**Kick-off: robotic needle positioner for transperineal prostate biopsy, on its own cart**

Urology departments want to sample planned points in the prostate through few skin punctures, guided by ultrasound. The robot moves the probe, aims the needle and limits its depth; the doctor pushes the needle by hand. We will build 30 a year.

One person lifts the robot off the cart onto a stabiliser at the operating table, up to 2 m away. The stabiliser is a separate accessory, made to fit our coupling. The cart parks the robot and carries electronics, screen and a closed store for cartons 200 mm wide and 280 mm high.

**Targets**
- Needle tip within 1 mm of plan, with up to 50 N on the depth stop.
- Skin entry anywhere in a 60 x 60 mm field centred over the probe, 40 to 100 mm above its axis.
- Aim about the entry point: 20° to either side, 5° up, 35° down, without dragging the skin.
- Depth 30 to 90 mm with a 200 mm needle.
- Probe travel 90 mm.
- On loss of power, every powered axis stays where it is.
- Robot at most 7 kg, everything at most 110 kg.
- Parked: within 850 mm wide, 900 mm deep, 1,650 mm high.
- 230 V, 250 W; IEC 60601-1, including stability.

**Given**
- Probe: 0.3 kg, shaft 21 mm, neck 30 mm with a 4 mm keyway.
- Needle: 18 G, 1.20 to 1.30 mm.
- Biopsy gun: 0.3 kg, 30 mm wide, its weight 200 mm behind the skin.
- Monitor: 17 inch, 6 kg, VESA 100.

Expect gel, blood and daily disinfectant. The robot works under a single-use drape; whatever touches the needle must be sterile.

We have machining, sheet metal, welding, assembly and electronics test in house, with regular suppliers for castings, mouldings, formed plastics, printed parts, gears, grinding, coatings and circuit boards.

---

**What the brief asks of the structure**

The hard case is 50 N on the depth stop, along the needle. With the links stretched, the needle line lies 316 mm from the shoulder, so the shoulder sees 50 × 0.316 = 16 N m of tilt. The other loads are the weight of head and gun, and loss of power at any moment.

**1. The robot leaves the cart**

A long arm fixed to the cart would save the lifting. But a cart that tilts by 0.1° on its casters moves a needle 1.2 m up by 1200 × tan 0.1° = 2.1 mm, twice the error allowed. So the robot stands on a turned stainless spigot that fits both the cart's dock and the stabiliser.
- Two lands, 36 and 28 mm across, enter their bores together. A key pin sets the direction.
- One star knob presses a cone point on the spigot's 45° flank and draws the robot down.
- The stop's push gives up to 50 × 0.376 = 19 N m at the dock. I estimate that the clamp holds 50 N m; to be tested.

**2. Moving the entry point: two parallelograms**

Crossed slides would be stiffer. For 60 mm of stroke and a 30 mm slider, though, each needs 90 mm of open way beside gel and blood, under bellows. Two parallelogram links in series keep the head upright and run on ball bearings inside covers.
- Links of 150 mm reach the corners of the field at 27 to 60° (lower) and 35 to 68° (upper) from upright. Their ranges are 15.4 to 64.6° and 25.4 to 74.6°.
- Each link has a main bar and a tie bar, 26 mm thick and 44 mm apart, in milled 6061. Both have paired angular contact bearings, so they share the tilt: 8 N m over 21 mm between bearing centres is 380 N, and the actuator can add 440/2 = 220 N, against 1,100 N static.
- A 200 N actuator with 20 mm stroke lies between the bars. Its lever is 24 mm in mid-range and 21.7 mm at worst, which gives 4.3 N m. About 3.0 kg beyond the shoulder asks 3.0 × 9.81 × 0.150 × sin 64.6° = 4.0 N m. That leaves 7% on an estimated mass, so it isn't shown: the arm has to be weighed, and needs stronger actuators if it is heavier.
- Its screw locks itself and holds 500 N. Weight and the stop's sideways share ask at most about 440 N.

**3. Aiming about the skin: two arcs with one centre**

A gimbal behind the needle could aim with coordinated slides. To pitch 35° about a point 72 mm ahead, it must shift 72 × sin 35° = 41 mm in step, and any lag drags the skin. Two arcs centred on the entry point fix it mechanically.
- Each arc is a 303 rack under a hardened 420 track. Four V wheels run on it; two sit on eccentric studs that set the preload.
- The rack has module 0.6 on a pitch radius of 81.9 mm. A 17-tooth brass pinion and a 246:1 gearmotor make 273/17 × 246 = 3,950:1.
- The gun asks 0.3 × 9.81 × 0.2 = 0.6 N m of the pitch, and the needle unit about 0.8 N m more. The drive is rated 1.6 N m.
- These gears can be driven backwards, so each motor has a spring-applied brake: 1.5 mN m × 3,950 = 5.9 N m.

**4. Probe and depth: one screw drive, used twice**

Both slides use a Tr6 x 1 screw, a ball rail, equal 36-tooth gears and a motor folded back beside the screw. The lead angle is atan(1/(π × 5.5)) = 3.3°, which locks without a brake. The drives are rated 30 N. The probe travels 105 mm and the stop 80 mm. A pin at the end of the probe's keyway sets its roll and position. It stops the probe only toward the patient; the other way the grip of a hinged cap holds it. Tissue pushes on the fixed sheath, not on the probe.

**5. A sterile path for the needle**

The guide's bore is 1.4 mm. A 1.20 mm needle can lean by 0.2 mm over 58 mm of bore, so at 90 mm depth the tip may be off by 0.2/58 × 92 + 0.1 = 0.4 mm. Guide, holder and stop finger are stainless, go on over the drape by hand and come off for sterilising. The probe runs inside a clear moulded PP sheath, used once, that locks with a quarter turn.

**6. A cart that is heavy at the bottom**

The 12 mm steel base plate and a counterweight put 37 kg low down. The casters stand 600 mm apart across the cart and 560 mm lengthwise. A full plate that wide would bring the cart to 116 kg, so it is cut away beside the cabinet, which saves 8 kg. Four 20 mm square steel uprights carry a 5 mm aluminium deck, and above it an 8 mm top plate takes dock and monitor arm. The cupboard has its own floor and walls, so spills stay out of the electrics. Its opening is 240 x 330 mm.

**7. Power, leads and stopping**

- Mains passes a filter inlet and an isolation transformer to computer and 24 V supply, and goes no higher than the computer on the lowest shelf.
- A latching button acts through a two-channel safety relay. It cuts the current to motors and brakes, while computer and encoders stay on.
- A 2.5 m umbilical joins cart and robot. Thin leads run inside the links, and three high-flex cables serve the head, with a free loop at yaw and pitch.

**How it is made, at 30 a year**

- Robot structure: milled 6061, with dowels at most joints that set the aim.
- Pivot and actuator pins: 420, turned, hardened and ground.
- Robot covers: PA12, printed and painted. Thirty sets do not justify moulds, and bosses and cable ways can be built in.
- Large cart covers: 3.5 mm ABS, thermoformed, so they have draft and open undersides.
- Cabinet: DC01 sheet, laser-cut, and folded except for the flat rear panel. Base plate and deck: laser-cut plate.
- Bought: motors, actuators, screws, rails, wheels, bearings, casters, monitor and arm, computer, controller, supply, relay and connectors.

**Assembly and service**

1. Base plate, uprights, casters, electrics and shelves.
2. Panels, base cover, posts and deck; then top plate, caps, dock and doors. The rear panel closes the cabinet and comes off for service.
3. Robot base and probe stage, set on the dock, which holds them for the next steps.
4. Press pins into the plates. Grind each bearing spacer to its own bore, 0.02 mm under the measured shoulder, then build the lower and the upper link.
5. Run each arc in between its wheels, set the eccentrics, and fit the needle unit. Check the common centre with a test pin.
6. Plug in and clip the cables, close the covers, fit probe, sheath, needle guide and monitor, and calibrate image to robot.

**Check against the brief**

- 1 mm at the tip: not shown. Stop and guide keep to it by estimate, with a correction, but without tilt, calibration and axes. I estimate that the stop moves 1.0 to 1.2 mm under 50 N, and 0.45 mm under 20 N; the guide's play adds up to 0.4 mm sideways. Uncorrected, that misses at full load. So the controller sets the stop short by half the give measured at 50 N, which leaves 0.6 mm either way and √(0.6² + 0.4²) = 0.7 mm with the play. The errors of calibration and axes, the stabiliser's give and the needle's bending can fall the same way, so together they may add only 1 − 0.7 = 0.3 mm. The push also tilts the guide: were all the give tilt about the shoulder, a tip 90 mm deep would move 1.2/316 × 216 = 0.8 mm sideways, too much. This has to be worked out, and links and head stiffened to suit. To be tested.
- Entry field: missed in part. The links reach all of it, but the yaw stage's cover hangs 36 mm below the needle line, and 77 mm round the motor. With the entry 40 mm up and 30 mm to the side away from the arm, the cover's underside is 40 − 36 = 4 mm above the probe's axis, where the sheath's hub has a radius of 14 mm. Higher up on that side, the motor's cover can still meet the probe clamp when the probe is far forward, and sooner with yaw. The controller keeps out of these places until the yaw stage runs on a larger arc, further toward the arm. Radius and added weight have to be worked out, and the links' actuators checked against them: they can lift only 0.3/(9.81 × 0.150 × sin 64.6°) = 0.2 kg more.
- Aim: met in range, at ±25°, 8° up and 42° down, but missed against flat skin. At 35° down the nose cover passes the skin plane by about 76 sin 35° − 23 cos 35° = 25 mm, and by about 25 cos 20° + 28.5 sin 20° = 33 mm when also turned 20° to one side. Only the controller guards this, so the patient's shape may limit it. The cover presses on flat skin from about atan(23/76) = 17° down: it and the needle frame must be cut back to clear the skin, and the depth drive must move back too. How far, and what the stop's travel and the wedge cover then need, has to be worked out.
- Depth: met, 22 to 102 mm.
- Probe travel: met, 105 mm.
- Loss of power: met by four self-locking screws and two brakes.
- Robot mass: about 6.3 kg with the probe, by estimate; to be weighed.
- Total mass: not shown. About 108 kg, 107 kg of pieces and 1 kg of cables, is only 2 kg under the limit, by estimate; to be weighed. If it is over, the solid uprights must become tubes.
- Parked size: met. 828 mm wide with the rear casters turned outward, 799 mm deep with them turned back, 1,461 mm high.
- Power: computer 100 W plus supply 150 W is 250 W, with no room for losses. But monitor, electronics, and drives and brakes at their current limits take only 40 + 12 + 2.3 × 24 = 107 W of the 150 W, which leaves 43 W for the losses of supply and transformer. Both are to be measured.
- Reach to the table: met only with the umbilical hanging free and the cart's rear toward the table, where its socket is; the screen then faces sideways at best, which stays open: the socket must move to the front, or the monitor arm turn further. 2 m across and about 0.6 m up is √(2.0² + 0.6²) = 2.1 m, and the umbilical has 2.5 m. Along the floor it would need about 3.4 m, so its length is still to be settled.
- Cartons: met, through an opening of 240 x 330 mm.
- Monitor: met, 6 kg on a VESA 100 arm for 8 kg.
- Sterile needle path: guide, holder and finger come off by hand; cleaning the 1.4 mm bore is to be tested. So is the drape where the finger's dowels and screw pass through it.
- Gel, blood and daily disinfectant: to be tested, the last above all on ABS, which can craze. The probe housing's lid has an open slot for the carriage; what gets past the drape leaves by a drain in the floor.
- Stability: not shown for a push, to be tested. The standard asks 0.15 × 108 × 9.81 = 159 N at the top. With blocked wheels turned inward, the casters must then stand 0.15 × 1,461 + 40 (their trail) = 259 mm from the centre of mass. With the monitor swung out and the robot away, I estimate that it lies 28 mm beside the middle, which leaves 300 − 28 = 272 mm; lengthwise at least 266 mm are left. With 7 mm to spare, the centre of mass has to be measured, and casters with less trail fitted if it lies further out. Casters 160 mm from the middle would let the cart tip at about 70 N. The rest of IEC 60601-1 is to be tested.

**Open points**

The model that follows has none of these changes yet, and all hold up its release:
- nose cover with needle frame and depth drive
- cart's socket or monitor arm, and the umbilical's length
- stiffness of links and head
- yaw stage

design.py (build123d, millimetres) builds the pieces and their assembly, and ends with product, the parts list, where each made piece names the folder of its shop programs. Part 1 of 6:

FILE: design.py
"""Robotic needle positioner for transperineal prostate biopsy, parked on its cart."""
import functools
import math

from build123d import *


# ---------------------------------------------------------------- standard sizes
PITCH = {2: 0.4, 3: 0.5, 4: 0.7, 5: 0.8, 6: 1, 8: 1.25, 12: 1.75}  # ISO 261 coarse
CLEAR = {2: 2.4, 3: 3.4, 4: 4.5, 5: 5.5, 6: 6.6, 8: 9, 12: 13}  # ISO 273
CAP_HEAD = {2: 3.8, 3: 5.5, 4: 7, 5: 8.5, 6: 10, 8: 13}  # ISO 4762
BUTTON_HEAD = {3: (5.7, 1.65), 4: (7.6, 2.2), 5: (9.5, 2.75), 6: (10.5, 3.3)}  # ISO 7380
SUNK_HEAD = 2.24  # ISO 10642, times the thread
CLINCH = {4: (5.4, 7.9, 2), 6: (8.7, 11, 4)}  # self-clinching nuts: hole, body, height
B71801, B683 = (12, 21, 5), (3, 7, 3)  # ISO 15: bore, outside, width
RING_TIGHT = 0.01  # seat of a bearing, ISO 286 N7
LEAD_IN, TIGHT, SLIP, SNUG = 0.3, 0.02, 0.05, 0.02  # chamfer of a seat; what a hole is under a pressed dowel, over a sliding one, and over one that sets the aim
EDGE_BREAK = 0.3  # the cut edges of base plate, deck, rear panel and housing lid are broken on both faces, ISO 13715
UP, DOWN, LEFT, RIGHT, FRONT, BACK = (0, 0, 1), (0, 0, -1), (-1, 0, 0), (1, 0, 0), (0, -1, 0), (0, 1, 0)
SIDES = (-1, 1)
AXES = ("probe", "lateral", "vertical", "yaw", "pitch", "depth")

# ---------------------------------------------------------------- cart: x = 0 in the middle, y = 0 at the posts
WHEEL_D, WHEEL_W, TRAIL, CASTER_H = 125, 32, 40, 160
CASTERS = [(s * 300, y) for y in (-85, 475) for s in SIDES]  # wide enough for a push at the monitor's top
PLATE_HALF, PLATE_Y, PLATE_T, PLATE_R = 345, (-125, 503.2), 12, 55
PLATE_WAIST, PLATE_NOTCH = 205, (90, 400)  # beside the cabinet the plate is cut away, which saves 8 kg
FLOOR = CASTER_H + PLATE_T
DECK_Z, DECK_T, DECK_HALF, DECK_Y = 856, 5, 217, (-17, 440)
FRAME_H = DECK_Z - FLOOR
POSTS, POST_D, POST_WALL = [(s * 168, 0) for s in SIDES], 30, 2
PLUG_FLANGE, PLUG_L, PLUG_D = 2, 20, 25.9
SHEET, SHEET_R = 1.5, 3
CABINET_HALF, CABINET_Y, SIDE_Z, PANEL_TOP = 207, (78, 425), 180, DECK_Z - 1
BAR, UPRIGHT_X = 20, 160
INSIDE = UPRIGHT_X - BAR / 2
UPRIGHT_Y = (CABINET_Y[0] + SHEET + BAR / 2, CABINET_Y[1] - SHEET - BAR / 2)
UPRIGHTS = [(s * UPRIGHT_X, y) for y in UPRIGHT_Y for s in SIDES]
PANEL_SCREWS_Z, PANEL_SEAT = (330, 580, 810), 1
FRONT_HALF, FRONT_Y, FRONT_Z, FRONT_T = 174, 42, 250, 2
OPENING_HALF, OPENING_Z, OPENING_R = 120, (490, 820), 10
REAR_HALF, REAR_Z = 172, 228.5  # down to the base cover
SHELVES_Z, SHELF_Y, SHELF_RIM, SHELF_SCREW_Z = (262, 385), (81, 422), 24, 14
CUPBOARD_Z, CUPBOARD_Y, LINER_T = 478, (FRONT_Y + FRONT_T + 0.3, CABINET_Y[1] - 0.3), 3  # floor and walls shut the cupboard off from the electrics
CUPBOARD_HALF, LINER_SCREWS_Z = INSIDE - LINER_T, (CUPBOARD_Z + SHELF_SCREW_Z, 780)
DRIP_SIZE, DRIP_H, DRIP_R, DRIP_T, DRIP_DRAFT = (284, 378), 10, 16, 1.8, 10
GRIP_AT, GRIP_SIZE, GRIP_DEPTH = (184, 428), (112, 36), 14
DOOR_W, DOOR_H, DOOR_Y, DOOR_MID, DOOR_GAP, DOOR_R, DOOR_EDGE = 147, 374, (22, 38), 655, 0.5, 12, 4
DOOR_PIVOT, HINGES_Z, HINGE_H, HINGE_X, DOOR_SWING = (140, 29.5), (-165, 165), 20, (130, 144), 90
HINGE_SCREWS = [(135, -5), (135, 5)]
MAGNETS, MAGNET_D, MAGNET_H = [(14, -176), (14, 176)], 5, 8  # a door opens at about 14 N
HANDLE_X, HANDLE_CENTRES, HANDLE_RISE = 20.5, 96, 25  # the 96 grid of furniture handles
KNOBS, KNOB_D, KNOB_NECK, KNOB_L, KNOB_THREAD = [(s * 68, 364) for s in SIDES], 45, 35, 35, 17

SKIN, DRAFT = 3.5, 2  # thermoformed covers
BASE_HALF, BASE_NOSE, BASE_CORNER, BASE_REAR, BASE_R, BASE_EDGE = 376, -166, -126, 508, 80, 32
BASE_Z, BASE_TOP, BASE_FLAT = 138, 266, (-22, 280)
BASE_FALL, SKIRT_STEP, SKIRT_Z = (27, 15), 84, 160  # slope of the front and of the rear; where the skirt steps up
WELL_AT, WELL_SIZE, WELL_R, WELL_DRAFT = -52, (208, 136), 22, 6
WELL_Z = FLOOR + SKIN
WELL_SCREWS = [(s * 80, y) for y in (-92, -12) for s in SIDES]
OVAL_AT, OVAL_SIZE, OVAL_TILT = (0, 22, 220), (80, 24), 30
SKIRT_SCREWS, SKIRT_SCREW_Z = (-90, 90), 167
CAP_HALF, CAP_Y, CAP_Z, CAP_R, CAP_EDGE, CAP_DRAFT, CAP_SEAM = 227, (-25, 474), (853, 956), 16, 9, 1.5, 330
CAP_CUT_Y, CAP_CUT_ANGLE, CAP_LAND_Z = 441, 60, 896  # the rear corner is cut away for the fingers, up to a flat land in the rear wall
PULL_AT, PULL_T, PULL_FOOT, PULL_H, PULL_ROOF, PULL_NOTCH = (0, 426, DECK_Z + DECK_T), 2, 26, 63, 39, (180, 7)  # the plate that closes the grip
PULL_D, PULL_CENTRES, PULL_REACH, PULL_Z = 16, 288, 40, 23  # the bar by which the cart is pulled, just under that land
CAP_SCREWS = ((371, 901, 6), (419, 877, 4))  # y, z, thread
TRAY_AT, TRAY_SIZE, TRAY_DEPTH = 410, (300, 56), 18
INLAY_HALF, INLAY_Y, INLAY_T = 200, (5, 318), 1
BRACKET_T, BRACKET_FOOT, BRACKET_H, BRACKET_W, BRACKET_HOLE = 3, 36, 52, 70, 26
TOP_HALF, TOP_Y, TOP_T = 200, (40, 362), 8
TOP_Z = CAP_Z[1] - SKIN - TOP_T
SPACERS, SPACER_D = [(s * 185, y) for y in (55, 345) for s in SIDES], 20
SPACER_H = TOP_Z - DECK_Z - DECK_T
DECK_WAYS, DECK_WAY_D, ARM_WAY_D = [(178, 300), (-178, 300), (-178, 150)], 32, 22  # cable holes, outside the cupboard's walls
STOP_AT, RESET_AT, BUTTON_HOLE, TRAY_FLOOR = (-120, TRAY_AT), (-70, TRAY_AT), 22.5, CAP_Z[1] - TRAY_DEPTH  # IEC 60947-5-1 push buttons

ARM_AT, ARM_SWIVEL, ARM_REACH, ARM_BOLTS = (-148, 105), -7.5, 250, [(a * 27, b * 8) for a in SIDES for b in SIDES]
MONITOR_SIZE, MONITOR_Y, MONITOR_TOP, SCREEN_SIZE, SCREEN_RISE = (434, 368), (-210, -165), 1460, (354, 270), 19
MONITOR_Z = MONITOR_TOP - MONITOR_SIZE[1] / 2
VESA = [(a * 50, b * 50) for a in SIDES for b in SIDES]  # VESA MIS-D 100, M4
PEDAL_AT, PEDAL_SIZE = (-34, -56), (70, 92, 38)
COIL_AT, COIL_HALF, COIL_PITCH, COIL_CORNERS = (50, -52), (42, 58), 5.2, 19  # 2.8 m of the pedal's cable lie beside it in two layers, and reach to the table

TRANSFORMER_AT, SUPPLY_AT = (-60, 200), (75, 290)
EARTHS = [((100, 392), 0), ((0, 408), 0), ((-100, 392), 180), ((-100, 372), 180)]  # studs and the way their lugs point: inlet, right panel, left panel, top plate
SIDE_BOND, TOP_BOND = (188, 352), (-120, 300)
SUPPLY_SCREWS, CLIP_AT, CLIP_REACH = [(0, -60), (0, 60)], (-60, 110), 10  # the clip on the pedal's cable
WEIGHT_AT, WEIGHT_SIZE, WEIGHT_SCREWS = (152, 250), (50, 40, 270), [(0, -70), (0, 70)]  # against the monitor swung out on a slope of 10 degrees
COMPUTER_AT, COMPUTER_SCREWS = (0, 270), [(a * 100, b * 80) for a in SIDES for b in SIDES]
CONTROLLER_AT, CONTROLLER_SCREWS = (-70, 290), [(a * 45, b * 45) for a in SIDES for b in SIDES]
RELAY_AT, RELAY_SIZE, RELAY_SCREWS = (75, 150), (100, 115, 22.5), [(-40, 0), (40, 0)]
AMPLIFIER_AT, AMPLIFIER_SIZE, BOARD_T, STANDOFF_H = (75, 290), (100, 140), 1.6, 8
AMPLIFIER_SCREWS = [(a * 45, b * 65) for a in SIDES for b in (-1, 0, 1)]
AMPLIFIER_PLUGS = {"supply": (30, -60), "stop": (28, 60), "fan": (-28, 60), "controller": (-32, 0), "motors": (32, 0)}
INLET_AT, VIDEO_AT, FAN_AT, BOND_AT = (100, 310), (-100, 310), (0, 432), (135, 352)  # on the rear panel
SOCKET_AT, HOOK_AT, HOOK_D, HOOK_L = (100, 440), (-90, 760), 50, 50  # the umbilical's socket, and the hook on which it hangs while the robot is parked
INLET_CUT, INLET_SCREWS, FAN_SCREWS = (28, 48), (-18, 18), [(a * 35.75, b * 35.75) for a in SIDES for b in SIDES]
VENTS = [(x, z) for x in (-40, 40) for z in range(280, 361, 10)]

# ---------------------------------------------------------------- robot base: under the probe, on top of the dock
ROBOT = Pos(46, 212, 1000)
DOCK_X, DOCK_Y, DOCK_H = (-98, 26), (42, 142), 44
DOCK_SCREWS, DOCK_SEAT = [(x, y) for x in (-86, 14) for y in (54, 131)], 30
# The spigot parks the robot here, and carries it on the stabiliser at the operating table, which is an accessory.
SPIGOT_AT, SPIGOT_D, SPIGOT_END_D, SPIGOT_L, SPIGOT_SUNK, SPIGOT_BOLTS = (-16, 100), 36, 28, 37, 2, 9
SPIGOT_LAND, SPIGOT_NECK, KEY_AT = 8, 20, (8, 68)  # two lands, 35 over all, go into their bores together
THUMB_Z, THUMB_L, THUMB_FLAT, STAR_D = -18, 50, 2, 40  # 3 N m on the star knob draw the robot down with 1400 N, which holds 50 N m
SOCKET_PLATE, SOCKET_FEET, BOX_SOCKET, SOCKET_D, SOCKET_L, PLUG_END = ((-50, -13), (150, 157), (8, 39)), (-45, -18), (-31.5, 24), 20, 18, 37  # the umbilical's socket, M20 x 1
FOOT_T, BOX_X, BOX_Y, BOX_TOP, COVER = 8, (-56, 52), (84, 160), 43, 2
RIB_T, RIB_SCREWS_Y, RIB_SCREW_Z, RIB_FEET_Y = 8, (102, 145), 32, (114, 133)
PEDESTAL_HALF, PEDESTAL_WALL, PEDESTAL_END = 34, 4, 10
PEDESTAL = [(-22, 172), (-22, 149), (11, 110), (11, FOOT_T), (66, FOOT_T), (66, 113), (30, 172)]
PEDESTAL_ROOM = [(-17, 162), (-17, 150), (15, 112), (15, 18), (62, 18), (62, 112), (31, 162)]
PEDESTAL_LID_SCREWS = [(17, 13), (60, 13), (-16, 167), (26, 167)]
PEDESTAL_SCREWS, PEDESTAL_DOWELS = [(s * 18, y) for y in (25, 52) for s in SIDES], [(0, 25), (0, 52)]
BUTTONS, BASE_WAY, BOARD_WAY = [(24, 60), (24, 83)], (-8, 29), (0, 156)
BLOCK_HALF, BLOCK_Y, BLOCK_TOP, BASE_WAY_D = 51, (66, 84), 111, 20
BLOCK_SCREWS, BLOCK_DOWELS = [(s * 42, 75) for s in SIDES], [(s * 30, 75) for s in SIDES]
SHOULDER_SCREWS_Z, SHOULDER_DOWELS_Z, SHOULDER_SEAT, CHIMNEY, CHIMNEY_H = (61, 94), (51, 104), 6, (-20, 138), 7

# probe stage
HOUSING_X, HOUSING_HALF, HOUSING_Z, HOUSING_FLOOR, HOUSING_WALL, HOUSING_END, LID_T = (-174, 116), 22, (172, 198), 6, 2.5, 10, 2
BED = HOUSING_Z[0] + HOUSING_FLOOR
HOUSING_SCREWS, HOUSING_DOWELS = [(s * 22, y) for y in (3, 14) for s in SIDES], [(s * 8, 9) for s in SIDES]
LID_SCREWS = [(x, s * 6) for x in (HOUSING_X[0] + 5, HOUSING_X[1] - 5) for s in SIDES]
TRAY_Z, TRAY_SCREW, END_SCREWS, FLOOR_WAY = 148, (-43, 15), [(16, 192), (5, 178)], (-68, 3)
FLOOR_LIP, DRAIN_AT, DRAIN_D, LEDGE_L, LEDGE_H = 2.5, (92, -9), 6.5, 120, 1  # what gets past the drape runs out at the front, clear of the board; the rail lies against the ledge
HUB_AT, HUB_SIZE, HUB_GAP = (-119, 0), (86, 36), 4  # distribution board
HUB_SCREWS = [(a * 38.5, b * 13.5) for a in SIDES for b in SIDES]
HUB_PLUGS = {"dock": (31, 0), "probe": (8, 8), "lateral": (8, -8), "vertical": (-5, 8), "yaw": (-5, -8), "pitch": (-18, 8), "depth": (-18, -8),
             "home": (-29, 0), "jog in": (-29, 10), "jog out": (-29, -10), "brakes": (-36.5, 0)}
POST_T, POST_SEAT, POST_Z, POST_SCREWS, POST_DOWELS = 18, 7, (171, 236), [(s * 14, 190) for s in SIDES], [(s * 14, 179) for s in SIDES]
POST_WAIST = (18, 213)  # on its far side the yaw cover comes down beside it
CHEEK_TOP, CHEEK_SCREWS = 218, [(x, z) for x in (4, 14) for z in (175, 212)]
PROBE_Z, PROBE_D, GRIP_Z, NECK_D, HANDLE_D = 228.5, 21, 224, 30, 32
SHEATH_D, SHEATH_WALL, SHEATH_L, SHEATH_DRAFT, SHEATH_HUB, SHEATH_FLANGE = 27, 1.2, 173, 0.5, 28, (31, 4)
BAYONET = (16, 17, 3, 0.2)  # the lug behind the post: width, reach, thickness, play
CARRIAGE_X, CARRIAGE_HALF, PROBE_RANGE, NECK_Y, CRADLE_SCREWS, CRADLE_DOWELS = -40, 15, (-5, 100), 7, (-5, 5), (-11.5, 11.5)
CRADLE_X, CRADLE_HALF, CRADLE_Z, CLAMP_TOP, CLAMP_HINGE, CLAMP_SCREW = (-20, 40), 24.5, (201, 219), 246, (20.5, GRIP_Z), (-3, -20)
CLAMP_SEAT, CLAMP_KNOB, HINGE_R = 231, (16, 6), 5  # the knob stands clear above the cap; the cap's corner round its pin clears the probe
CLAMP_LIP = 234  # over the cradle's lug the cap's bore ends in a flat land
STRIP_TOP, STRIP_SCREWS_X = 210, (-16, 36)
PROBE_KEY_X, PROBE_KEY_D, PROBE_KEY_H = 30, 4, 2.5  # the pin in the probe's keyway, which sets its roll and depth
RAIL9_Y, RAIL9_X, RAIL9_L = -9, 0, 150
RAILS = {9: dict(high=6.5, total=10, block=(29, 20), holes=(10, 15), thread=3, deep=3, pitch=20, seat=3),  # MGN9C
         7: dict(high=4.8, total=8, block=(30.8, 17), holes=(13, 12), thread=2, deep=2.5, pitch=15, seat=2.5)}  # MGN7H

# lead-screw drive, the same on probe and depth stop: x along the screw from the gears, the floor below it
MODULE, DEDENDUM, GEAR_TEETH, BACKLASH = 0.5, 1.2, 36, 0.04  # the dedendum in modules
GEAR_W, PINION_W, HUB_D, HUB_L, SHAFT_D, SHAFT_FLAT, SHAFT_L, GEAR_STANDS = 4, 4.5, 8, 4, 3, 1, 14, 4
MOTOR_D, MOTOR_L, MOTOR_PILOT, MOTOR_SCREWS, MOTOR_FLANGE = 15, 38, 6, (-5, 5), 3
SCREW_D, LEAD, SCREW_HIGH, CENTRES = 6, 1, 10, MODULE * GEAR_TEETH
MOTOR_BLOCK_T, END_BLOCK_T, BLOCK_SIDE, BLOCK_HIGH, BLOCK_FEET, FOOT_SEAT, FOOT_TAP = 8, 6, 9.5, 9, (-6.5, 6.5), 3, 6.5
NUT_THREAD, NUT_L, SENSOR_THREAD, SENSOR_L, SENSOR_AT = (8, 0.75), 10, (4, 0.5), 12, (6, 4.5)
SENSOR_BACK = 0.2  # behind the end block's face: it trips 0.8 before the carriage meets the block
PROBE_DRIVE, PROBE_SPAN = Pos(-125, 9.5, BED + SCREW_HIGH), 193

# ---------------------------------------------------------------- linkages: x up, y back, z along the pins
SHOULDER_AT, SHOULDER_T = (12, 138, 98), 16
LINK_L, LINK_GAP, LEVER, TAIL_AT = 150, 44, (112, 20), 24  # the actuator's rod end on the main bar, and its tail from the main pivot
LEANS, MIDDLES, SWING = (21, -35), (40, -50), 24.6  # lower, upper link: as drawn, and the middle of the range, which is the actuator's whole stroke
NODE_T, LINK_HALF, LINK_SEAM, LINK_R, LINK_MID, DRUM_R = 10, 17, -7, 38, LINK_GAP / 2, 44
LINK_END, LINK_ROUNDS, WINDOW, WINDOW_ROUNDS = 36, (36, 26), (28, 31.5), (27, 18)  # past the pivots, and the radii on the main and the tie bar's side
DRUM_BAND = (-112, 22, 1.5)  # the raised band on the elbow cover: its middle, half its angle, and its height
LAYER = NODE_T / 2 + 1 + LINK_HALF
EYE_R, BAR_HALF, BAR_BACK, BAR_BORE, LUG_HALF, LUG_R = 13, 13, 3, 18.6, 3, 5.5
PRELOAD = 0.02  # each spacer is ground so much shorter than the measured shoulder of its bore, and sets the two bearings of a pivot back to back
PIN_D, PIN_SEAT, PIN_COLLAR, PIN_SHOULDER, PIN_STUB, PIN_SCREW, PIN_THREAD = B71801[0], 14, 16, 14.6, 9.5, 8, 10
PIN_TIGHT, TAIL_TIGHT = 0.04, 0.03  # the stubs of pivot pin and actuator pin in their plates, ISO 286 H7/s6
COLLAR_L = LAYER - NODE_T / 2 - BAR_HALF
JOURNAL_L = 2 * BAR_HALF - 0.1  # the end screw clamps the inner rings and their spacer against the shoulder
TAIL_D, TAIL_HALF, TAIL_SEAT, TAIL_COLLAR, CLIP = 4, 4, 8, 9, (3.2, 7, 0.6)  # DIN 6799 3.2
TAIL_L = LAYER - NODE_T / 2 - TAIL_HALF - 0.1
ACTUATOR_SHUT, STROKE, CLEVIS_L, ROD_L, PISTON_L = 102, 20, 12, 44, 4
FRONT_SCREWS_X, SIDE_SCREWS_X, SIDE_SCREW_Y, BAR_TAP = (38, 92), (54, 80), -5, 9
ELBOW_R, ELBOW_WAY, WAY_D, DRIVER_D, SHOULDER_SIZE = 43, (-9.5, 0.8), 10, 15, ((-54, 30), 34)

# ---------------------------------------------------------------- head: around the pivot on the skin
PIVOT_X = ROBOT.position.X + HOUSING_X[1] + POST_T + SHEATH_FLANGE[1]  # in the face of the sheath's flange, against which the skin lies
WRIST_X = tuple(ROBOT.position.X + SHOULDER_AT[0] + 2 * LAYER + s * NODE_T / 2 - PIVOT_X for s in SIDES)
WRIST_AT, WRIST_Y, WRIST_Z, WRIST_ARM = (124, 2), (89, 163), (-34, 38), (65, -15, 0.5)  # a gun 30 wide clears wrist and hood through the whole yaw
HOOD_X, HOOD_Y, HOOD_Z, HOOD_FALL, HOOD_SCREWS_Z = -123, 75, (-19, 21), 4, (8.5, 16.5)  # its top falls to the rear, under the wedge at the ends of yaw and pitch
HEAD_SOCKET, HEAD_PLUG_END, HEAD_CABLE_D = (12, 1, 5), 28, 2.3  # the socket in the wrist: thread, pitch and length

# arc guide, the same on yaw and pitch: z from the carriage's face toward the arc's support, angles from the arc's middle
ARC_MODULE, ARC_TEETH, PINION_TEETH = 0.6, 273, 17
ARC_FIRST, ARC_SPAN, ARC_IN, ARC_Z, ARC_HALF = 110, 48, 63, (0.5, 4.5), 35  # the rack's first tooth and its span in teeth; half the track's angle
RACK_ENDS, PINION_R = [180 - 360 * (ARC_FIRST + k - 0.5) / ARC_TEETH for k in (ARC_SPAN, 0)], ARC_MODULE * (ARC_TEETH + PINION_TEETH) / 2
TRACK_R, TRACK_T, TRACK_TIP = (65, 80), 7, 0.2  # the points of its two 90 degree edges, and what is taken off them
TRACK_Z, SUPPORT_Z, ARC_HOLE_R = ARC_Z[1] + TRACK_T / 2, ARC_Z[1] + TRACK_T, 72
ARC_DOWELS, ARC_SCREWS, SUPPORT_T, SUPPORT_SEAT, SUPPORT_IN, PAD_R, PAD_T, PAD_PAST = (-12, 17), (-5.5, 10.5), 9, 5, 67.5, (68, 77), 1, 3.5
V_WHEEL, V_SPREAD, STUD_COLLAR, STUD_L, ECCENTRIC = (14.83, 6.35, 5.94), 9, 6, 8.7, 0.5  # guide wheel size 0: diameter, width, radius of its V
JAW_T, STOP_PIN_R, STOP_PIN_AT, BRAKE_L = 6, 64.5, 6, 8
# A groove runs from the rack's end to FLAG_AT, so the home switch tells on which side of home the axis stands. Home is its edge: yaw 0, pitch 5.
HOME_R, HOMES_AT, FLAG_AT, FLAG_SIZE = 78, (6, -6), 6, (4.5, 1.5)
YAW_AT, YAW_FACE, YAW_RANGE = 47, -24, (-25, 25)  # the arc's middle, in degrees from -x
PITCH_AT, PITCH_FACE, PITCH_RANGE = 38, 28.5, (-8, 42)  # plus: the needle points down

BRACKET_SCREWS_Y, BRACKET_DOWELS_Y, BRACKET_BACK = (75.5, 88.5), (69, 95), 99
ARC_BRACKET = [(WRIST_X[1], WRIST_ARM[0]), (-67, 40), (-56, 33), (-22, 59), (-28, 76), (-40, BRACKET_BACK), (WRIST_X[1], BRACKET_BACK)]
# All that turns with the yaw ends at a line that leans back by its range, and so stays behind the skin.
RISER_X, RISER_Y, RISER_Z, RISER_SCREWS_Z, RISER_DOWELS_Z = (-35, -23.5), (31, 40), (-11, 19), (-0.5, 8.5), (-7.5, 15.5)
RISER_T, M4_SEAT = RISER_Y[1] - RISER_Y[0], 4.5
YAW_JAW = [(RISER_X[1], RISER_Y[0]), (RISER_X[1], 42), (-42, 80), (-59, 77), (-75, 62), (-73, 47), (-55, RISER_Y[0])]
JAW_WAY, JAW_WAY_D = (-38, 35, YAW_FACE - JAW_T), 4.8  # for the yaw motor's cable
COLUMN = [(RISER_X[1], RISER_Z[0]), (RISER_X[1], 40), (-45, 67), (-69, 52), (-77, 21), (-64, 17), (RISER_X[0], 4), (RISER_X[0], RISER_Z[0])]
YAW_COVER, YAW_COVER_Z, YAW_APRON = [(-15, 29), (-40, 83), (-60, 80), (-78, 63), (-75.5, 44), (-56, 27), (-38, 27)], (-36, 10), (-54, 41, -2)
YAW_COVER_SCREWS, YAW_SIDE_SCREW = [(-29, 36), (-57, 41)], -51.5
BOOT = [((-97, -68), (-10, 14), 9, -54), ((-97, -74), (-10, 10), 9.9, -77)]  # two steps round motor and switch: sides, corner, bottom
WRIST_COVER = [(64, -36), (BRACKET_BACK + COVER, -36), (BRACKET_BACK + COVER, 8), (136, 32), (142, 43), (142, 72), (64, 72)]  # it stands still, on the wrist
WRIST_COVER_X, WRIST_COVER_FOOT, WRIST_COVER_SCREWS_Y, WRIST_COVER_SIDE = (-56, -16), ((93, 121), 4), (99, 115), -46
CLIPS_AT = [(-54, 49), (-94, 56)]  # the head's cables are clamped on the column and on the wedge
FRAME_Y = (PITCH_FACE - JAW_T, PITCH_FACE)
NEEDLE_FRAME = [(-196, 44), (-92, 44), (-92, 13), (-60, 7), (-27, 7), (-27, 76), (-44, 94), (-170, 94), (-196, 72)]
FRAME_WINDOW, FRAME_WAY = (-130, 75, 44, 22), (-56, 73)
WEDGE = [(-204, 42), (-204, 69), (-165, 102), (-88, 102), (-88, 42)]
WEDGE_Y, WEDGE_NECK, WEDGE_NOTCH, WEDGE_SCREWS = -17, (-70, -13, 98), (-77, 50), [(-162, 80), (-98, 80)]
NOSE = [(-67, 23), (-67, 102), (-46, 102), (-23, 76), (-23, 23)]
NOSE_Y, NOSE_SCREWS, NOSE_SIDE_SCREW, NOSE_SPACER_L, NECK_SCREW = -27, [(-33, 45), (-48, 87)], (-50, 60), 45, -7
DEPTH_DRIVE, DEPTH_SPAN = Plane((-73, FRAME_Y[0] - SCREW_HIGH, 66.5), LEFT, FRONT).location, 101
RAIL7_X, RAIL7_Z, RAIL7_L, SLIDER_X, NUT_X, DEPTH_RANGE = -137.5, 48, 115, -96, (-101, -85), (0, 80)
# Stop finger, guide holder and guide are sterilised. They go on over the drape by hand, each of the first two on two dowels and under one knurled screw.
STOP_X, STOP_HALF, STOP_Z, STOP_HEAD, STOP_SCREWS_X, STOP_DOWELS, TAIL_KNOB = (-204, -105), 5, (42, 48), (10, 61), (-109, -116), 6, (12, 8)
FINGER_X, FINGER_Z, FINGER_HALF = (-130, -98, -92), (1.5, 33), 4  # the gun's nose meets it 98 to 178 from the skin: a needle of 200 goes in 102 to 22
FINGER_T, DRAPE_GAP = 4, 2
HOLDER_PAD, HOLDER_X, HOLDER_Y, HOLDER_Z, HOLDER_HALF, HOLDER_PINS = ((-52.5, -27.5), (8, 18)), (-58, -14), (-4, 8), (-4, 5), 4, 9
GUIDE_D, GUIDE_BORE, GUIDE_X, GUIDE_FLATS, GUIDE_PLAY = 4, 1.4, (-62, -2), 3, 0.03  # passes an 18 G needle, 1.20 to 1.30 to ISO 9626
LANDS, CATCHES_X = [(HOLDER_X[0], -46), (-22, HOLDER_X[1])], (-52, -18)  # unequal, so that the guide goes in one way only
THROAT, RELIEF_R = GUIDE_FLATS + 0.1, GUIDE_D / 2 + 0.2  # between the lips of a land; the room between the lands
COLLAR_SIZE, FUNNEL_SIZE, FUNNEL_MOUTH, FUNNEL_THROAT, TUBE_MOUTH, END_PLAY = (6, 5.8), (7, 6.8), 6, 2.6, 3.2, 0.2
CONE_RUN = 1 / math.tan(math.radians(30))  # the funnel is a cone of 60 degrees


# ================================================================ features
def seats(way, *points):
    """Places on a face whose outward normal is way: a hole goes in from there, and a screw's head bears there."""
    return [Plane(origin=p, z_dir=way).location for p in points]


def on(place, places):
    return [place * p for p in places]


def sunk(places, depth):
    return [p * Pos(0, 0, -depth) for p in places]


def facing(places, depth):
    """The same holes seen from the far side of a wall."""
    return [p * Pos(0, 0, -depth) * Rot(180, 0, 0) for p in places]


def polar(r, angle):
    """A point of the head, the angle counted from the needle's tail."""
    return -r * math.cos(math.radians(angle)), r * math.sin(math.radians(angle))


def turned(x, y, angle):
    return tuple(Vector(x, y).rotate(Axis.Z, angle))[:2]


def block(x, y, z, mode=Mode.ADD):
    with Locations((sum(x) / 2, sum(y) / 2, sum(z) / 2)):
        Box(abs(x[1] - x[0]), abs(y[1] - y[0]), abs(z[1] - z[0]), mode=mode)


def boss(places, d, length, mode=Mode.ADD):
    with Locations(*places):
        Cylinder(d / 2, length, align=(Align.CENTER, Align.CENTER, Align.MIN), mode=mode)


def drill(places, d, depth):
    boss(sunk(places, depth), d, depth, Mode.SUBTRACT)


def countersink(places, d):
    with Locations(*places):
        Cone(0, d / 2, d / 2, align=(Align.CENTER, Align.CENTER, Align.MAX), mode=Mode.SUBTRACT)


def ream(places, d, depth):
    """An H7 seat with its lead-in."""
    drill(places, d, depth)
    with Locations(*places):
        Cone(d / 2 - LEAD_IN, d / 2 + LEAD_IN, 2 * LEAD_IN, align=(Align.CENTER, Align.CENTER, Align.MAX), mode=Mode.SUBTRACT)


def tap(places, d, depth, blind=False):
    drill(places, d, depth)
    if blind:
        drill(places, d - PITCH[d], depth + 3 * PITCH[d])


def sink(places, d, depth):
    drill(places, CLEAR[d], depth)
    countersink(places, SUNK_HEAD * d + 0.1)


def counterbore(places, d, depth, seat):
    drill(places, CLEAR[d], depth)
    drill(places, CAP_HEAD[d] + 1, seat)


def outline(points, radius=0, inset=0):
    """A polygon whose corners have one radius, or each its own."""
    with BuildSketch(mode=Mode.PRIVATE) as s:
        turn = sum(a[0] * b[1] - a[1] * b[0] for a, b in zip(points, [*points[1:], points[0]]))
        Polygon(*(points if turn > 0 else points[::-1]), align=None)
        for p, r in zip(points, radius if isinstance(radius, (tuple, list)) else [radius] * len(points)):
            if r:
                fillet(s.vertices().sort_by_distance((*p, 0))[0], r)
        if inset:
            offset(amount=-inset, kind=Kind.INTERSECTION)
    return s.sketch


def rectangle(x, y, radius=0):
    return outline([(x[0], y[0]), (x[1], y[0]), (x[1], y[1]), (x[0], y[1])], radius)


def slot(at, length, width, angle=0):
    with BuildSketch(mode=Mode.PRIVATE) as s:
        with Locations(at):
            SlotOverall(length, width, rotation=angle)
    return s.sketch


def sector(radii, middle, half, corner=0):
    with BuildSketch(mode=Mode.PRIVATE) as s:
        with BuildLine():
            for r in radii:
                ThreePointArc(*(polar(r, middle + k * half) for k in (-1, 0, 1)))
            for k in SIDES:
                Line(*(polar(r, middle + k * half) for r in radii))
        make_face()
        if corner:
            fillet(s.vertices(), corner)
    return s.sketch


def prism(sketch, axis, span, mode=Mode.ADD):
    """Extrudes a sketch along x (drawn in y, z), y (drawn in x, z) or z."""
    plane = {"x": Plane.YZ.offset(span[0]), "y": Plane.XZ.offset(-span[0]), "z": Plane.XY.offset(span[0])}[axis]
    return extrude(plane * sketch, amount=span[1] - span[0], dir={"x": RIGHT, "y": BACK, "z": UP}[axis], mode=mode)


def lathe(profile, radius=0, mode=Mode.ADD):
    """Revolves points (r, z) about z."""
    return revolve(Plane.XZ * outline(profile, radius), Axis.Z, mode=mode)


def folded(points, t, r):
    """The section of a bent sheet: points run along one face, and the metal lies to their left."""
    p = [Vector(*q) for q in points]
    ways = [(b - a).normalized() for a, b in zip(p, p[1:])]
    left = [Vector(-w.Y, w.X) for w in ways]
    shifts = [left[0], *((a + b) / (1 + a.dot(b)) for a, b in zip(left, left[1:])), left[-1]]
    inward = [a.cross(b).Z > 0 for a, b in zip(ways, ways[1:])]
    other = [tuple(q + s * t)[:2] for q, s in zip(p, shifts)]
    return outline([*points, *other[::-1]], [0, *(r + t * k for k in inward), 0, 0, *(r + t * (not k) for k in inward[::-1]), 0])


def flanks(module, teeth, k):
    """Involute tooth k, 20 degree pressure angle: root, base, pitch and tip point of each flank."""
    pitch = module * teeth / 2
    base = pitch * math.cos(math.radians(20))
    roll = lambda r: math.tan(math.acos(min(base / r, 1))) - math.acos(min(base / r, 1))
    half = lambda r: math.degrees((math.pi * module / 2 - BACKLASH) / (2 * pitch) + roll(pitch) - roll(r))
    radii = (pitch - DEDENDUM * module, max(base, pitch - DEDENDUM * module), pitch, pitch + module)
    return [[turned(r, 0, 360 * k / teeth + s * half(r)) for r in radii[::-s]] for s in SIDES]


def toothed(module, teeth, first=0, count=None):
    """A whole gear, or a sector of count teeth that ends in the middle of a gap."""
    row = [flanks(module, teeth, first + k) for k in range(count or teeth)]
    with BuildSketch(mode=Mode.PRIVATE) as s:
        with BuildLine():
            for (rise, fall), after in zip(row, [*row[1:], None if count else row[0]]):
                ThreePointArc(*rise[1:])
                Line(rise[-1], fall[0])
                ThreePointArc(*fall[:-1])
                if rise[0] != rise[1]:
                    Line(*rise[:2])
                    Line(*fall[-2:])
                if after:
                    Line(fall[-1], after[0][0])
            if count:
                root = module * (teeth / 2 - DEDENDUM)
                a, b = (360 * (first + k - 0.5) / teeth for k in (0, count))
                Polyline(row[-1][1][-1], turned(root, 0, b), turned(ARC_IN, 0, b))
                ThreePointArc(*(turned(ARC_IN, 0, c) for c in (b, (a + b) / 2, a)))
                Polyline(turned(ARC_IN, 0, a), turned(root, 0, a), row[0][0][0])
        make_face()
    return s.sketch


def meshed(teeth, turn, mate, bearing):
    """How far the mate is turned, which stands at that bearing from a gear turned by turn."""
    return bearing + 180 + (bearing - turn) * teeth / mate + 180 / mate


# ================================================================ places that pieces share
ROUND3 = [turned(1, 0, a) for a in (30, 150, 270)]
ARM = Pos(*ARM_AT, CAP_Z[1]) * Rot(0, 0, ARM_SWIVEL)
ARM_END = (ARM * Pos(0, -ARM_REACH, MONITOR_Z - CAP_Z[1])).position
MONITOR = Pos(ARM_END.X, MONITOR_Y[0], MONITOR_Z)
DOORS = [Pos(0, 0, DOOR_MID) * Rot(0, a, 0) for a in (180, 0)]
REAR_Y = CABINET_Y[1] + SHEET
PULL = Pos(*PULL_AT) * Rot(0, 0, 90)
ARM_SCREWS = [(ARM_AT[0] + x, ARM_AT[1] + y) for x, y in ARM_BOLTS]
DOCK_HOLES = [(ROBOT.position.X + x, ROBOT.position.Y + y) for x, y in DOCK_SCREWS]
BRACKET_Y = (CAP_SCREWS[0][0] + CAP_SCREWS[1][0]) / 2


def wall_at(half, z0, draft, z):
    """Where the inside of a drafted cover lies at height z."""
    return half - SKIN / math.cos(math.radians(draft)) - (z - z0) * math.tan(math.radians(draft))


def on_wall(draft, z, across):
    """A seat on the leaning face of a bracket, z above its foot."""
    return Plane((-z * math.tan(math.radians(draft)), across, z), z_dir=Vector(RIGHT).rotate(Axis.Y, -draft)).location


CAP_BRACKETS = [Pos(s * wall_at(CAP_HALF, CAP_Z[0], CAP_DRAFT, DECK_Z + DECK_T), BRACKET_Y, DECK_Z + DECK_T) * Rot(0, 0, 90 - 90 * s) for s in SIDES]
CAP_SEATS = {d: sunk([b * on_wall(CAP_DRAFT, z - DECK_Z - DECK_T, s * (y - BRACKET_Y)) for b, s in zip(CAP_BRACKETS, SIDES)], -SKIN) for y, z, d in CAP_SCREWS}
CAP_FEET = seats(UP, *[(-BRACKET_HOLE, s * 22, BRACKET_T) for s in SIDES])
SKIRT_SEATS = sunk(seats(Vector(BACK).rotate(Axis.X, DRAFT), *[(x, wall_at(BASE_REAR, BASE_Z, DRAFT, SKIRT_SCREW_Z), SKIRT_SCREW_Z) for x in SKIRT_SCREWS]), -SKIN)
TRAY_BUTTONS = seats(UP, (*STOP_AT, TRAY_FLOOR), (*RESET_AT, TRAY_FLOOR))
OVAL = Plane(OVAL_AT, RIGHT, Vector(FRONT).rotate(Axis.X, -OVAL_TILT))
SPIGOT_SCREWS = [(SPIGOT_AT[0] + x * SPIGOT_BOLTS, SPIGOT_AT[1] + y * SPIGOT_BOLTS) for x, y in ROUND3]
RIBS_X = (BOX_X[1] - COVER - RIB_T / 2, BOX_X[0] + COVER + RIB_T / 2)
BOX_SEATS = [seat for way, x in zip((LEFT, RIGHT), BOX_X) for seat in seats(way, *[(x, y, RIB_SCREW_Z) for y in RIB_SCREWS_Y])]
BOX_FEET = [(x, y) for x in RIBS_X for y in RIB_FEET_Y] + [(x, sum(SOCKET_PLATE[1]) / 2) for x in SOCKET_FEET]
SOCKET_SEAT = seats(BACK, (BOX_SOCKET[0], SOCKET_PLATE[1][1], BOX_SOCKET[1]))

SHOULDER_X = SHOULDER_AT[0] + (SHOULDER_T - NODE_T) / 2
LINKAGE = ROBOT * Plane(SHOULDER_AT, UP, LEFT).location
ELBOW = LINKAGE * Pos(*turned(LINK_L, 0, LEANS[0]))
WRIST = ELBOW * Pos(*turned(LINK_L, 0, LEANS[1]), -2 * LAYER)
PINS = [[turned(0, s * LINK_GAP / 2, middle) for s in SIDES] for middle in MIDDLES]  # main and tie pivot of each linkage
BARS = [[node * Pos(*p, z) * Rot(0, 0, lean) for p in pins] for node, z, lean, pins in zip((LINKAGE, ELBOW), (LAYER, -LAYER), LEANS, PINS)]
LINKS = [main for main, tie in BARS]
TIE_AT, TAILS_AT = ([turned(0, r, middle - lean) for middle, lean in zip(MIDDLES, LEANS)] for r in (LINK_GAP, TAIL_AT))
AIMS = [Rot(0, 0, math.degrees(math.atan2(LEVER[1] - y, LEVER[0] - x))) for x, y in TAILS_AT]
CASES = [link * Pos(*at) * aim for link, at, aim in zip(LINKS, TAILS_AT, AIMS)]
RODS = [link * Pos(*LEVER) * aim for link, aim in zip(LINKS, AIMS)]
PIVOTS = [node * seat for node, way, k in ((LINKAGE, UP, 0), (ELBOW, UP, 0), (ELBOW, DOWN, 1), (WRIST, UP, 1)) for seat in seats(way, *[(*p, way[2] * NODE_T / 2) for p in PINS[k]])]
TAIL_SEATS = [seats((0, 0, s), (*turned(0, TAIL_AT - LINK_GAP / 2, middle), s * NODE_T / 2)) for s, middle in zip((1, -1), MIDDLES)]
TAILS = on(LINKAGE, TAIL_SEATS[0]) + on(ELBOW, TAIL_SEATS[1])

HEAD = Pos(PIVOT_X, WRIST.position.Y - WRIST_AT[0], WRIST.position.Z - WRIST_AT[1])
ARCS = [Plane((0, 0, YAW_FACE), Vector(RIGHT).rotate(Axis.Z, -YAW_AT), UP).location, Plane((0, PITCH_FACE, 0), Vector(RIGHT).rotate(Axis.Y, PITCH_AT), BACK).location]
JAWS_AT = [sum(YAW_RANGE) / 2, sum(PITCH_RANGE) / 2]  # where each carriage stands on its arc
JAWS = [arc * Rot(0, 0, -at) for arc, at in zip(ARCS, JAWS_AT)]


def on_arc(plane, way, z, r, *angles):
    """Seats at the height z of an arc guide, which look toward the support (UP) or away from it."""
    return on(plane, seats(way, *[(*polar(r, a), z) for a in angles]))


def arc_motor(k):
    """The motor's face, z along its shaft; then the same, turned as its pinion stands, with the set screw outward."""
    bearing, tooth = 180 - JAWS_AT[k], 360 / PINION_TEETH
    face = Pos(*polar(PINION_R, 0), -MOTOR_FLANGE)
    return JAWS[k] * face, JAWS[k] * face * Rot(0, 0, 180 + (meshed(ARC_TEETH, 0, PINION_TEETH, bearing) - bearing) % tooth)


ARC_MOTORS, ARC_SHAFTS = zip(*map(arc_motor, (0, 1)))
OUTER_WHEELS, INNER_WHEELS = ([[jaw * Rot(0, 0, s * V_SPREAD) * Pos(-r, 0) for s in SIDES] for jaw in JAWS] for r in (TRACK_R[1] + V_WHEEL[2], TRACK_R[0] - V_WHEEL[2]))
STUDS = [outer + [p * Pos(0, ECCENTRIC) for p in inner] for outer, inner in zip(OUTER_WHEELS, INNER_WHEELS)]
STAGE_MOTOR = Plane((MOTOR_FLANGE, -CENTRES, 0), UP, LEFT).location
STAGE_SCREW = Plane((MOTOR_FLANGE, 0, 0), UP, LEFT).location
STAGE_SHAFT = STAGE_MOTOR * Rot(0, 0, meshed(GEAR_TEETH, 0, GEAR_TEETH, -90))


def motor_screws(motor):
    return [motor * Pos(x, 0, MOTOR_FLANGE) for x in MOTOR_SCREWS]


def motor_seat(motor, depth):
    ream(facing([motor], depth), MOTOR_D + 0.1, depth)
    drill(sunk([motor], -MOTOR_FLANGE), MOTOR_PILOT + SLIP, MOTOR_FLANGE)
    drill(motor_screws(motor), CLEAR[2], MOTOR_FLANGE)
    countersink(motor_screws(motor), SUNK_HEAD * 2 + 0.1)


def block_feet(drive, span):
    """Screws through the floor into motor block and end block; their clearance lets the end play of the lead screw be set."""
    return on(drive, seats(DOWN, *[(x, y, -SCREW_HIGH - JAW_T) for x in (MOTOR_BLOCK_T / 2, MOTOR_BLOCK_T + span + END_BLOCK_T / 2) for y in BLOCK_FEET]))


def rail_holes(size, step=2):
    return [Pos(k * RAILS[size]["pitch"], 0, 0) for k in range(-3, 4, step)]


def slider_holes(size):
    return [Pos(a * RAILS[size]["holes"][0] / 2, b * RAILS[size]["holes"][1] / 2, RAILS[size]["total"]) for a in SIDES for b in SIDES]


RAIL9, SLIDER9 = Pos(RAIL9_X, RAIL9_Y, BED), Pos(0, RAIL9_Y, BED)
CARRIAGE = ROBOT * Pos(CARRIAGE_X, 0, 0)
RAIL7, SLIDER7 = (Plane((x, FRAME_Y[0], RAIL7_Z), RIGHT, FRONT).location for x in (RAIL7_X, SLIDER_X))


# ================================================================ cart
def make_base_plate():
    with BuildPart() as p:
        prism(rectangle((-PLATE_HALF, PLATE_HALF), PLATE_Y, PLATE_R), "z", (0, PLATE_T))
        for s in SIDES:
            prism(rectangle((s * PLATE_WAIST, s * (PLATE_HALF + 30)), PLATE_NOTCH, 20), "z", (0, PLATE_T), Mode.SUBTRACT)
        top = lambda points: seats(UP, *[(x, y, PLATE_T) for x, y in points])
        drill(top(CASTERS), CLEAR[12], PLATE_T)
        drill(top(UPRIGHTS + POSTS + [(WEIGHT_AT[0] + x, WEIGHT_AT[1] + y) for x, y in WEIGHT_SCREWS]), CLEAR[8], PLATE_T)
        drill(top([(SUPPLY_AT[0] + x, SUPPLY_AT[1] + y) for x, y in SUPPLY_SCREWS]), CLEAR[4], PLATE_T)
        tap(top([TRANSFORMER_AT]), 8, PLATE_T)
        tap(top([*WELL_SCREWS, *(at for at, _ in EARTHS), (CLIP_AT[0], CLIP_AT[1] + CLIP_REACH)]), 4, PLATE_T)
        tap([Pos(0, 0, -CASTER_H) * seat for seat in SKIRT_SEATS], 4, SKIN + 10, blind=True)
    return p.part


def make_counterweight():
    with BuildPart() as p:
        Box(*WEIGHT_SIZE)
        tap(seats(FRONT, *[(x, -WEIGHT_SIZE[1] / 2, z) for x, z in WEIGHT_SCREWS]), 8, 16, blind=True)
    return p.part


def upright(front):
    with BuildPart() as p:
        block((-BAR / 2, BAR / 2), (-BAR / 2, BAR / 2), (0, FRAME_H))
        tap(seats(UP, (0, 0, FRAME_H)) + seats(DOWN, (0, 0, 0)), 8, 20, blind=True)
        panel_screws = seats(BACK, *[(0, BAR / 2, z - FLOOR) for z in PANEL_SCREWS_Z])
        if front:
            drill(panel_screws, CLEAR[4], BAR)
            countersink(panel_screws, SUNK_HEAD * 4 + 2 * PANEL_SEAT)
        else:
            tap(panel_screws, 4, BAR)
        tap(seats(RIGHT, *[(BAR / 2, 0, z - FLOOR) for z in (*(shelf + SHELF_SCREW_Z for shelf in SHELVES_Z), *LINER_SCREWS_Z)]), 4, BAR)
    return p.part


def make_front_upright():
    return upright(True)


def make_rear_upright():
    return upright(False)


def make_post():
    with BuildPart() as p:
        Cylinder(POST_D / 2, FRAME_H - 2 * PLUG_FLANGE)
        Hole(POST_D / 2 - POST_WALL)
    return p.part


def make_post_plug():
    with BuildPart() as p:
        lathe([(4, 0), (POST_D / 2, 0), (POST_D / 2, PLUG_FLANGE), (PLUG_D / 2, PLUG_FLANGE), (PLUG_D / 2, PLUG_L - 1), (PLUG_D / 2 - 1, PLUG_L), (4, PLUG_L)])
    return p.part


SHELF_SECTION = [(-INSIDE, SHELF_RIM), (-INSIDE, 0), (INSIDE, 0), (INSIDE, SHELF_RIM)]


def make_shelf():
    with BuildPart() as p:
        prism(folded(SHELF_SECTION, SHEET, SHEET_R), "y", SHELF_Y)
        drill(seats(RIGHT, *[(INSIDE, y, SHELF_SCREW_Z) for y in UPRIGHT_Y]), CLEAR[4], 2 * INSIDE)
        for (x0, y0), points, d in ((COMPUTER_AT, COMPUTER_SCREWS, CLEAR[4]), (CONTROLLER_AT, CONTROLLER_SCREWS, CLEAR[4]), (RELAY_AT, RELAY_SCREWS, CLEAR[4]), (AMPLIFIER_AT, AMPLIFIER_SCREWS, 4.2)):
            drill(seats(UP, *[(x0 + x, y0 + y, SHEET) for x, y in points]), d, SHEET)
    return p.part


CUPBOARD_SECTION = [(-CUPBOARD_HALF, SHELF_RIM), (-CUPBOARD_HALF, 0), (CUPBOARD_HALF, 0), (CUPBOARD_HALF, SHELF_RIM)]


def make_cupboard_floor():
    with BuildPart() as p:
        prism(folded(CUPBOARD_SECTION, SHEET, SHEET_R), "y", CUPBOARD_Y)
        drill(seats(RIGHT, *[(CUPBOARD_HALF, y, SHELF_SCREW_Z) for y in UPRIGHT_Y]), CLEAR[4], 2 * CUPBOARD_HALF)
    return p.part

def make_cupboard_wall():
    with BuildPart() as p:
        prism(rectangle(CUPBOARD_Y, (CUPBOARD_Z, DECK_Z - 0.5), 2), "x", (-LINER_T / 2, LINER_T / 2))
        drill(seats(RIGHT, *[(LINER_T / 2, y, z) for y in UPRIGHT_Y for z in LINER_SCREWS_Z]), CLEAR[4], LINER_T)
    return p.part


def drip_body(inset, below=0):
    """The drip tray as a solid, upside down: its outside, or with inset its inside; below carries it on past the rim."""
    back = inset / math.cos(math.radians(DRIP_DRAFT)) - below * math.tan(math.radians(DRIP_DRAFT))
    with BuildPart(mode=Mode.PRIVATE) as p:
        with BuildSketch(Plane.XY.offset(-below)):
            RectangleRounded(DRIP_SIZE[0] - 2 * back, DRIP_SIZE[1] - 2 * back, DRIP_R - back)
        extrude(amount=DRIP_H + below - inset, taper=DRIP_DRAFT)
        fillet(p.faces().sort_by(Axis.Z)[-1].edges(), 5 - inset)
    return p.part


def make_drip_tray():  # keeps spilt gel and dropped needles off the seams of the cupboard's floor
    with BuildPart() as p:
        add(drip_body(0))
        add(drip_body(DRIP_T, 5), mode=Mode.SUBTRACT)
    return p.part


SIDE_SECTION = [(INSIDE, CABINET_Y[0]), (CABINET_HALF, CABINET_Y[0]), (CABINET_HALF, CABINET_Y[1]), (INSIDE, CABINET_Y[1])]


def side_panel(grip):
    with BuildPart() as p:
        prism(folded(SIDE_SECTION, SHEET, SHEET_R), "z", (SIDE_Z, PANEL_TOP))
        drill(seats(BACK, *[(UPRIGHT_X, CABINET_Y[1], z) for z in PANEL_SCREWS_Z]), CLEAR[4], CABINET_Y[1] - CABINET_Y[0])
        drill(seats(BACK, (SIDE_BOND[0], CABINET_Y[1], SIDE_BOND[1])), CLEAR[4], SHEET)  # earth stud
        if grip:
            prism(slot(GRIP_AT, *GRIP_SIZE), "x", (CABINET_HALF - SHEET, CABINET_HALF), Mode.SUBTRACT)
        else:
            mirror(about=Plane.YZ, mode=Mode.REPLACE)
    return p.part


def make_right_panel():
    return side_panel(True)


def make_left_panel():
    return side_panel(False)


def make_grip_recess():
    """A cup that is bonded into the right panel by its rim."""
    with BuildPart() as p:
        prism(slot((0, 0), GRIP_SIZE[0] + 8, GRIP_SIZE[1] + 8), "x", (0, 1.5))
        prism(slot((0, 0), GRIP_SIZE[0] - 0.6, GRIP_SIZE[1] - 0.6), "x", (-GRIP_DEPTH, 0))
        prism(slot((0, 0), GRIP_SIZE[0] - 5, GRIP_SIZE[1] - 5), "x", (COVER - GRIP_DEPTH, 1.5), Mode.SUBTRACT)
        fillet(p.edges().filter_by_position(Axis.X, COVER - GRIP_DEPTH, COVER - GRIP_DEPTH), 5)
    return p.part


FRONT_SECTION = [(-INSIDE, CABINET_Y[0]), (-FRONT_HALF, CABINET_Y[0]), (-FRONT_HALF, FRONT_Y), (FRONT_HALF, FRONT_Y), (FRONT_HALF, CABINET_Y[0]), (INSIDE, CABINET_Y[0])]
HINGE_HOLES = [(s * x, DOOR_MID + h + z) for s in SIDES for h in HINGES_Z for x, z in HINGE_SCREWS]


def make_front_panel():
    with BuildPart() as p:
        prism(folded(FRONT_SECTION, FRONT_T, SHEET_R), "z", (FRONT_Z, PANEL_TOP))
        prism(rectangle((-OPENING_HALF, OPENING_HALF), OPENING_Z, OPENING_R), "y", (FRONT_Y, FRONT_Y + FRONT_T), Mode.SUBTRACT)
        drill(seats(FRONT, *[(x, FRONT_Y, z) for x, z in KNOBS]), CLEAR[6], FRONT_T)
        drill(seats(FRONT, *[(x, FRONT_Y, z) for x, z in HINGE_HOLES]), CLEAR[3], FRONT_T)
        drill(seats(BACK, *[(s * UPRIGHT_X, CABINET_Y[0], z) for s in SIDES for z in PANEL_SCREWS_Z]), CLINCH[4][0], FRONT_T)
    return p.part


def make_rear_panel():
    with BuildPart() as p:
        with BuildSketch(Plane.XZ):
            add(rectangle((-REAR_HALF, REAR_HALF), (REAR_Z, PANEL_TOP - 3), 5))
            with Locations(*[(s * UPRIGHT_X, z) for s in SIDES for z in PANEL_SCREWS_Z], BOND_AT, *[(FAN_AT[0] + x, FAN_AT[1] + z) for x, z in FAN_SCREWS]):
                Circle(CLEAR[4] / 2, mode=Mode.SUBTRACT)
            with Locations(*VENTS):
                SlotOverall(64, 5, mode=Mode.SUBTRACT)
            for k in range(-4, 5):  # fan grille
                add(slot((FAN_AT[0], FAN_AT[1] + 8 * k), round(2 * math.sqrt(38**2 - (8 * k) ** 2)), 5), mode=Mode.SUBTRACT)
            with Locations(INLET_AT):
                RectangleRounded(*INLET_CUT, 2, mode=Mode.SUBTRACT)  # IEC 60320 C14 power entry module
                with Locations(*[(x, 0) for x in INLET_SCREWS]):
                    Circle(CLEAR[3] / 2, mode=Mode.SUBTRACT)
            for at, d in ((VIDEO_AT, 12.5), (SOCKET_AT, SOCKET_D + 0.5), (HOOK_AT, CLEAR[6])):  # BNC bulkhead, umbilical, hook
                with Locations(at):
                    Circle(d / 2, mode=Mode.SUBTRACT)
        extrude(amount=SHEET)
    return p.part


def make_deck():
    with BuildPart() as p:
        prism(rectangle((-DECK_HALF, DECK_HALF), DECK_Y, 12), "z", (0, DECK_T))
        top = lambda points: seats(UP, *[(x, y, DECK_T) for x, y in points])
        drill(top(UPRIGHTS + POSTS), CLEAR[8], DECK_T)
        drill(top(SPACERS), CLEAR[6], DECK_T)
        drill(top(DECK_WAYS), DECK_WAY_D, DECK_T)
        tap(top([tuple((b * f).position)[:2] for b in CAP_BRACKETS for f in CAP_FEET]), 4, DECK_T)
    return p.part


def make_deck_spacer():
    with BuildPart() as p:
        boss([Pos()], SPACER_D, SPACER_H)
        tap(seats(UP, (0, 0, SPACER_H)) + seats(DOWN, (0, 0, 0)), 6, 15, blind=True)
    return p.part
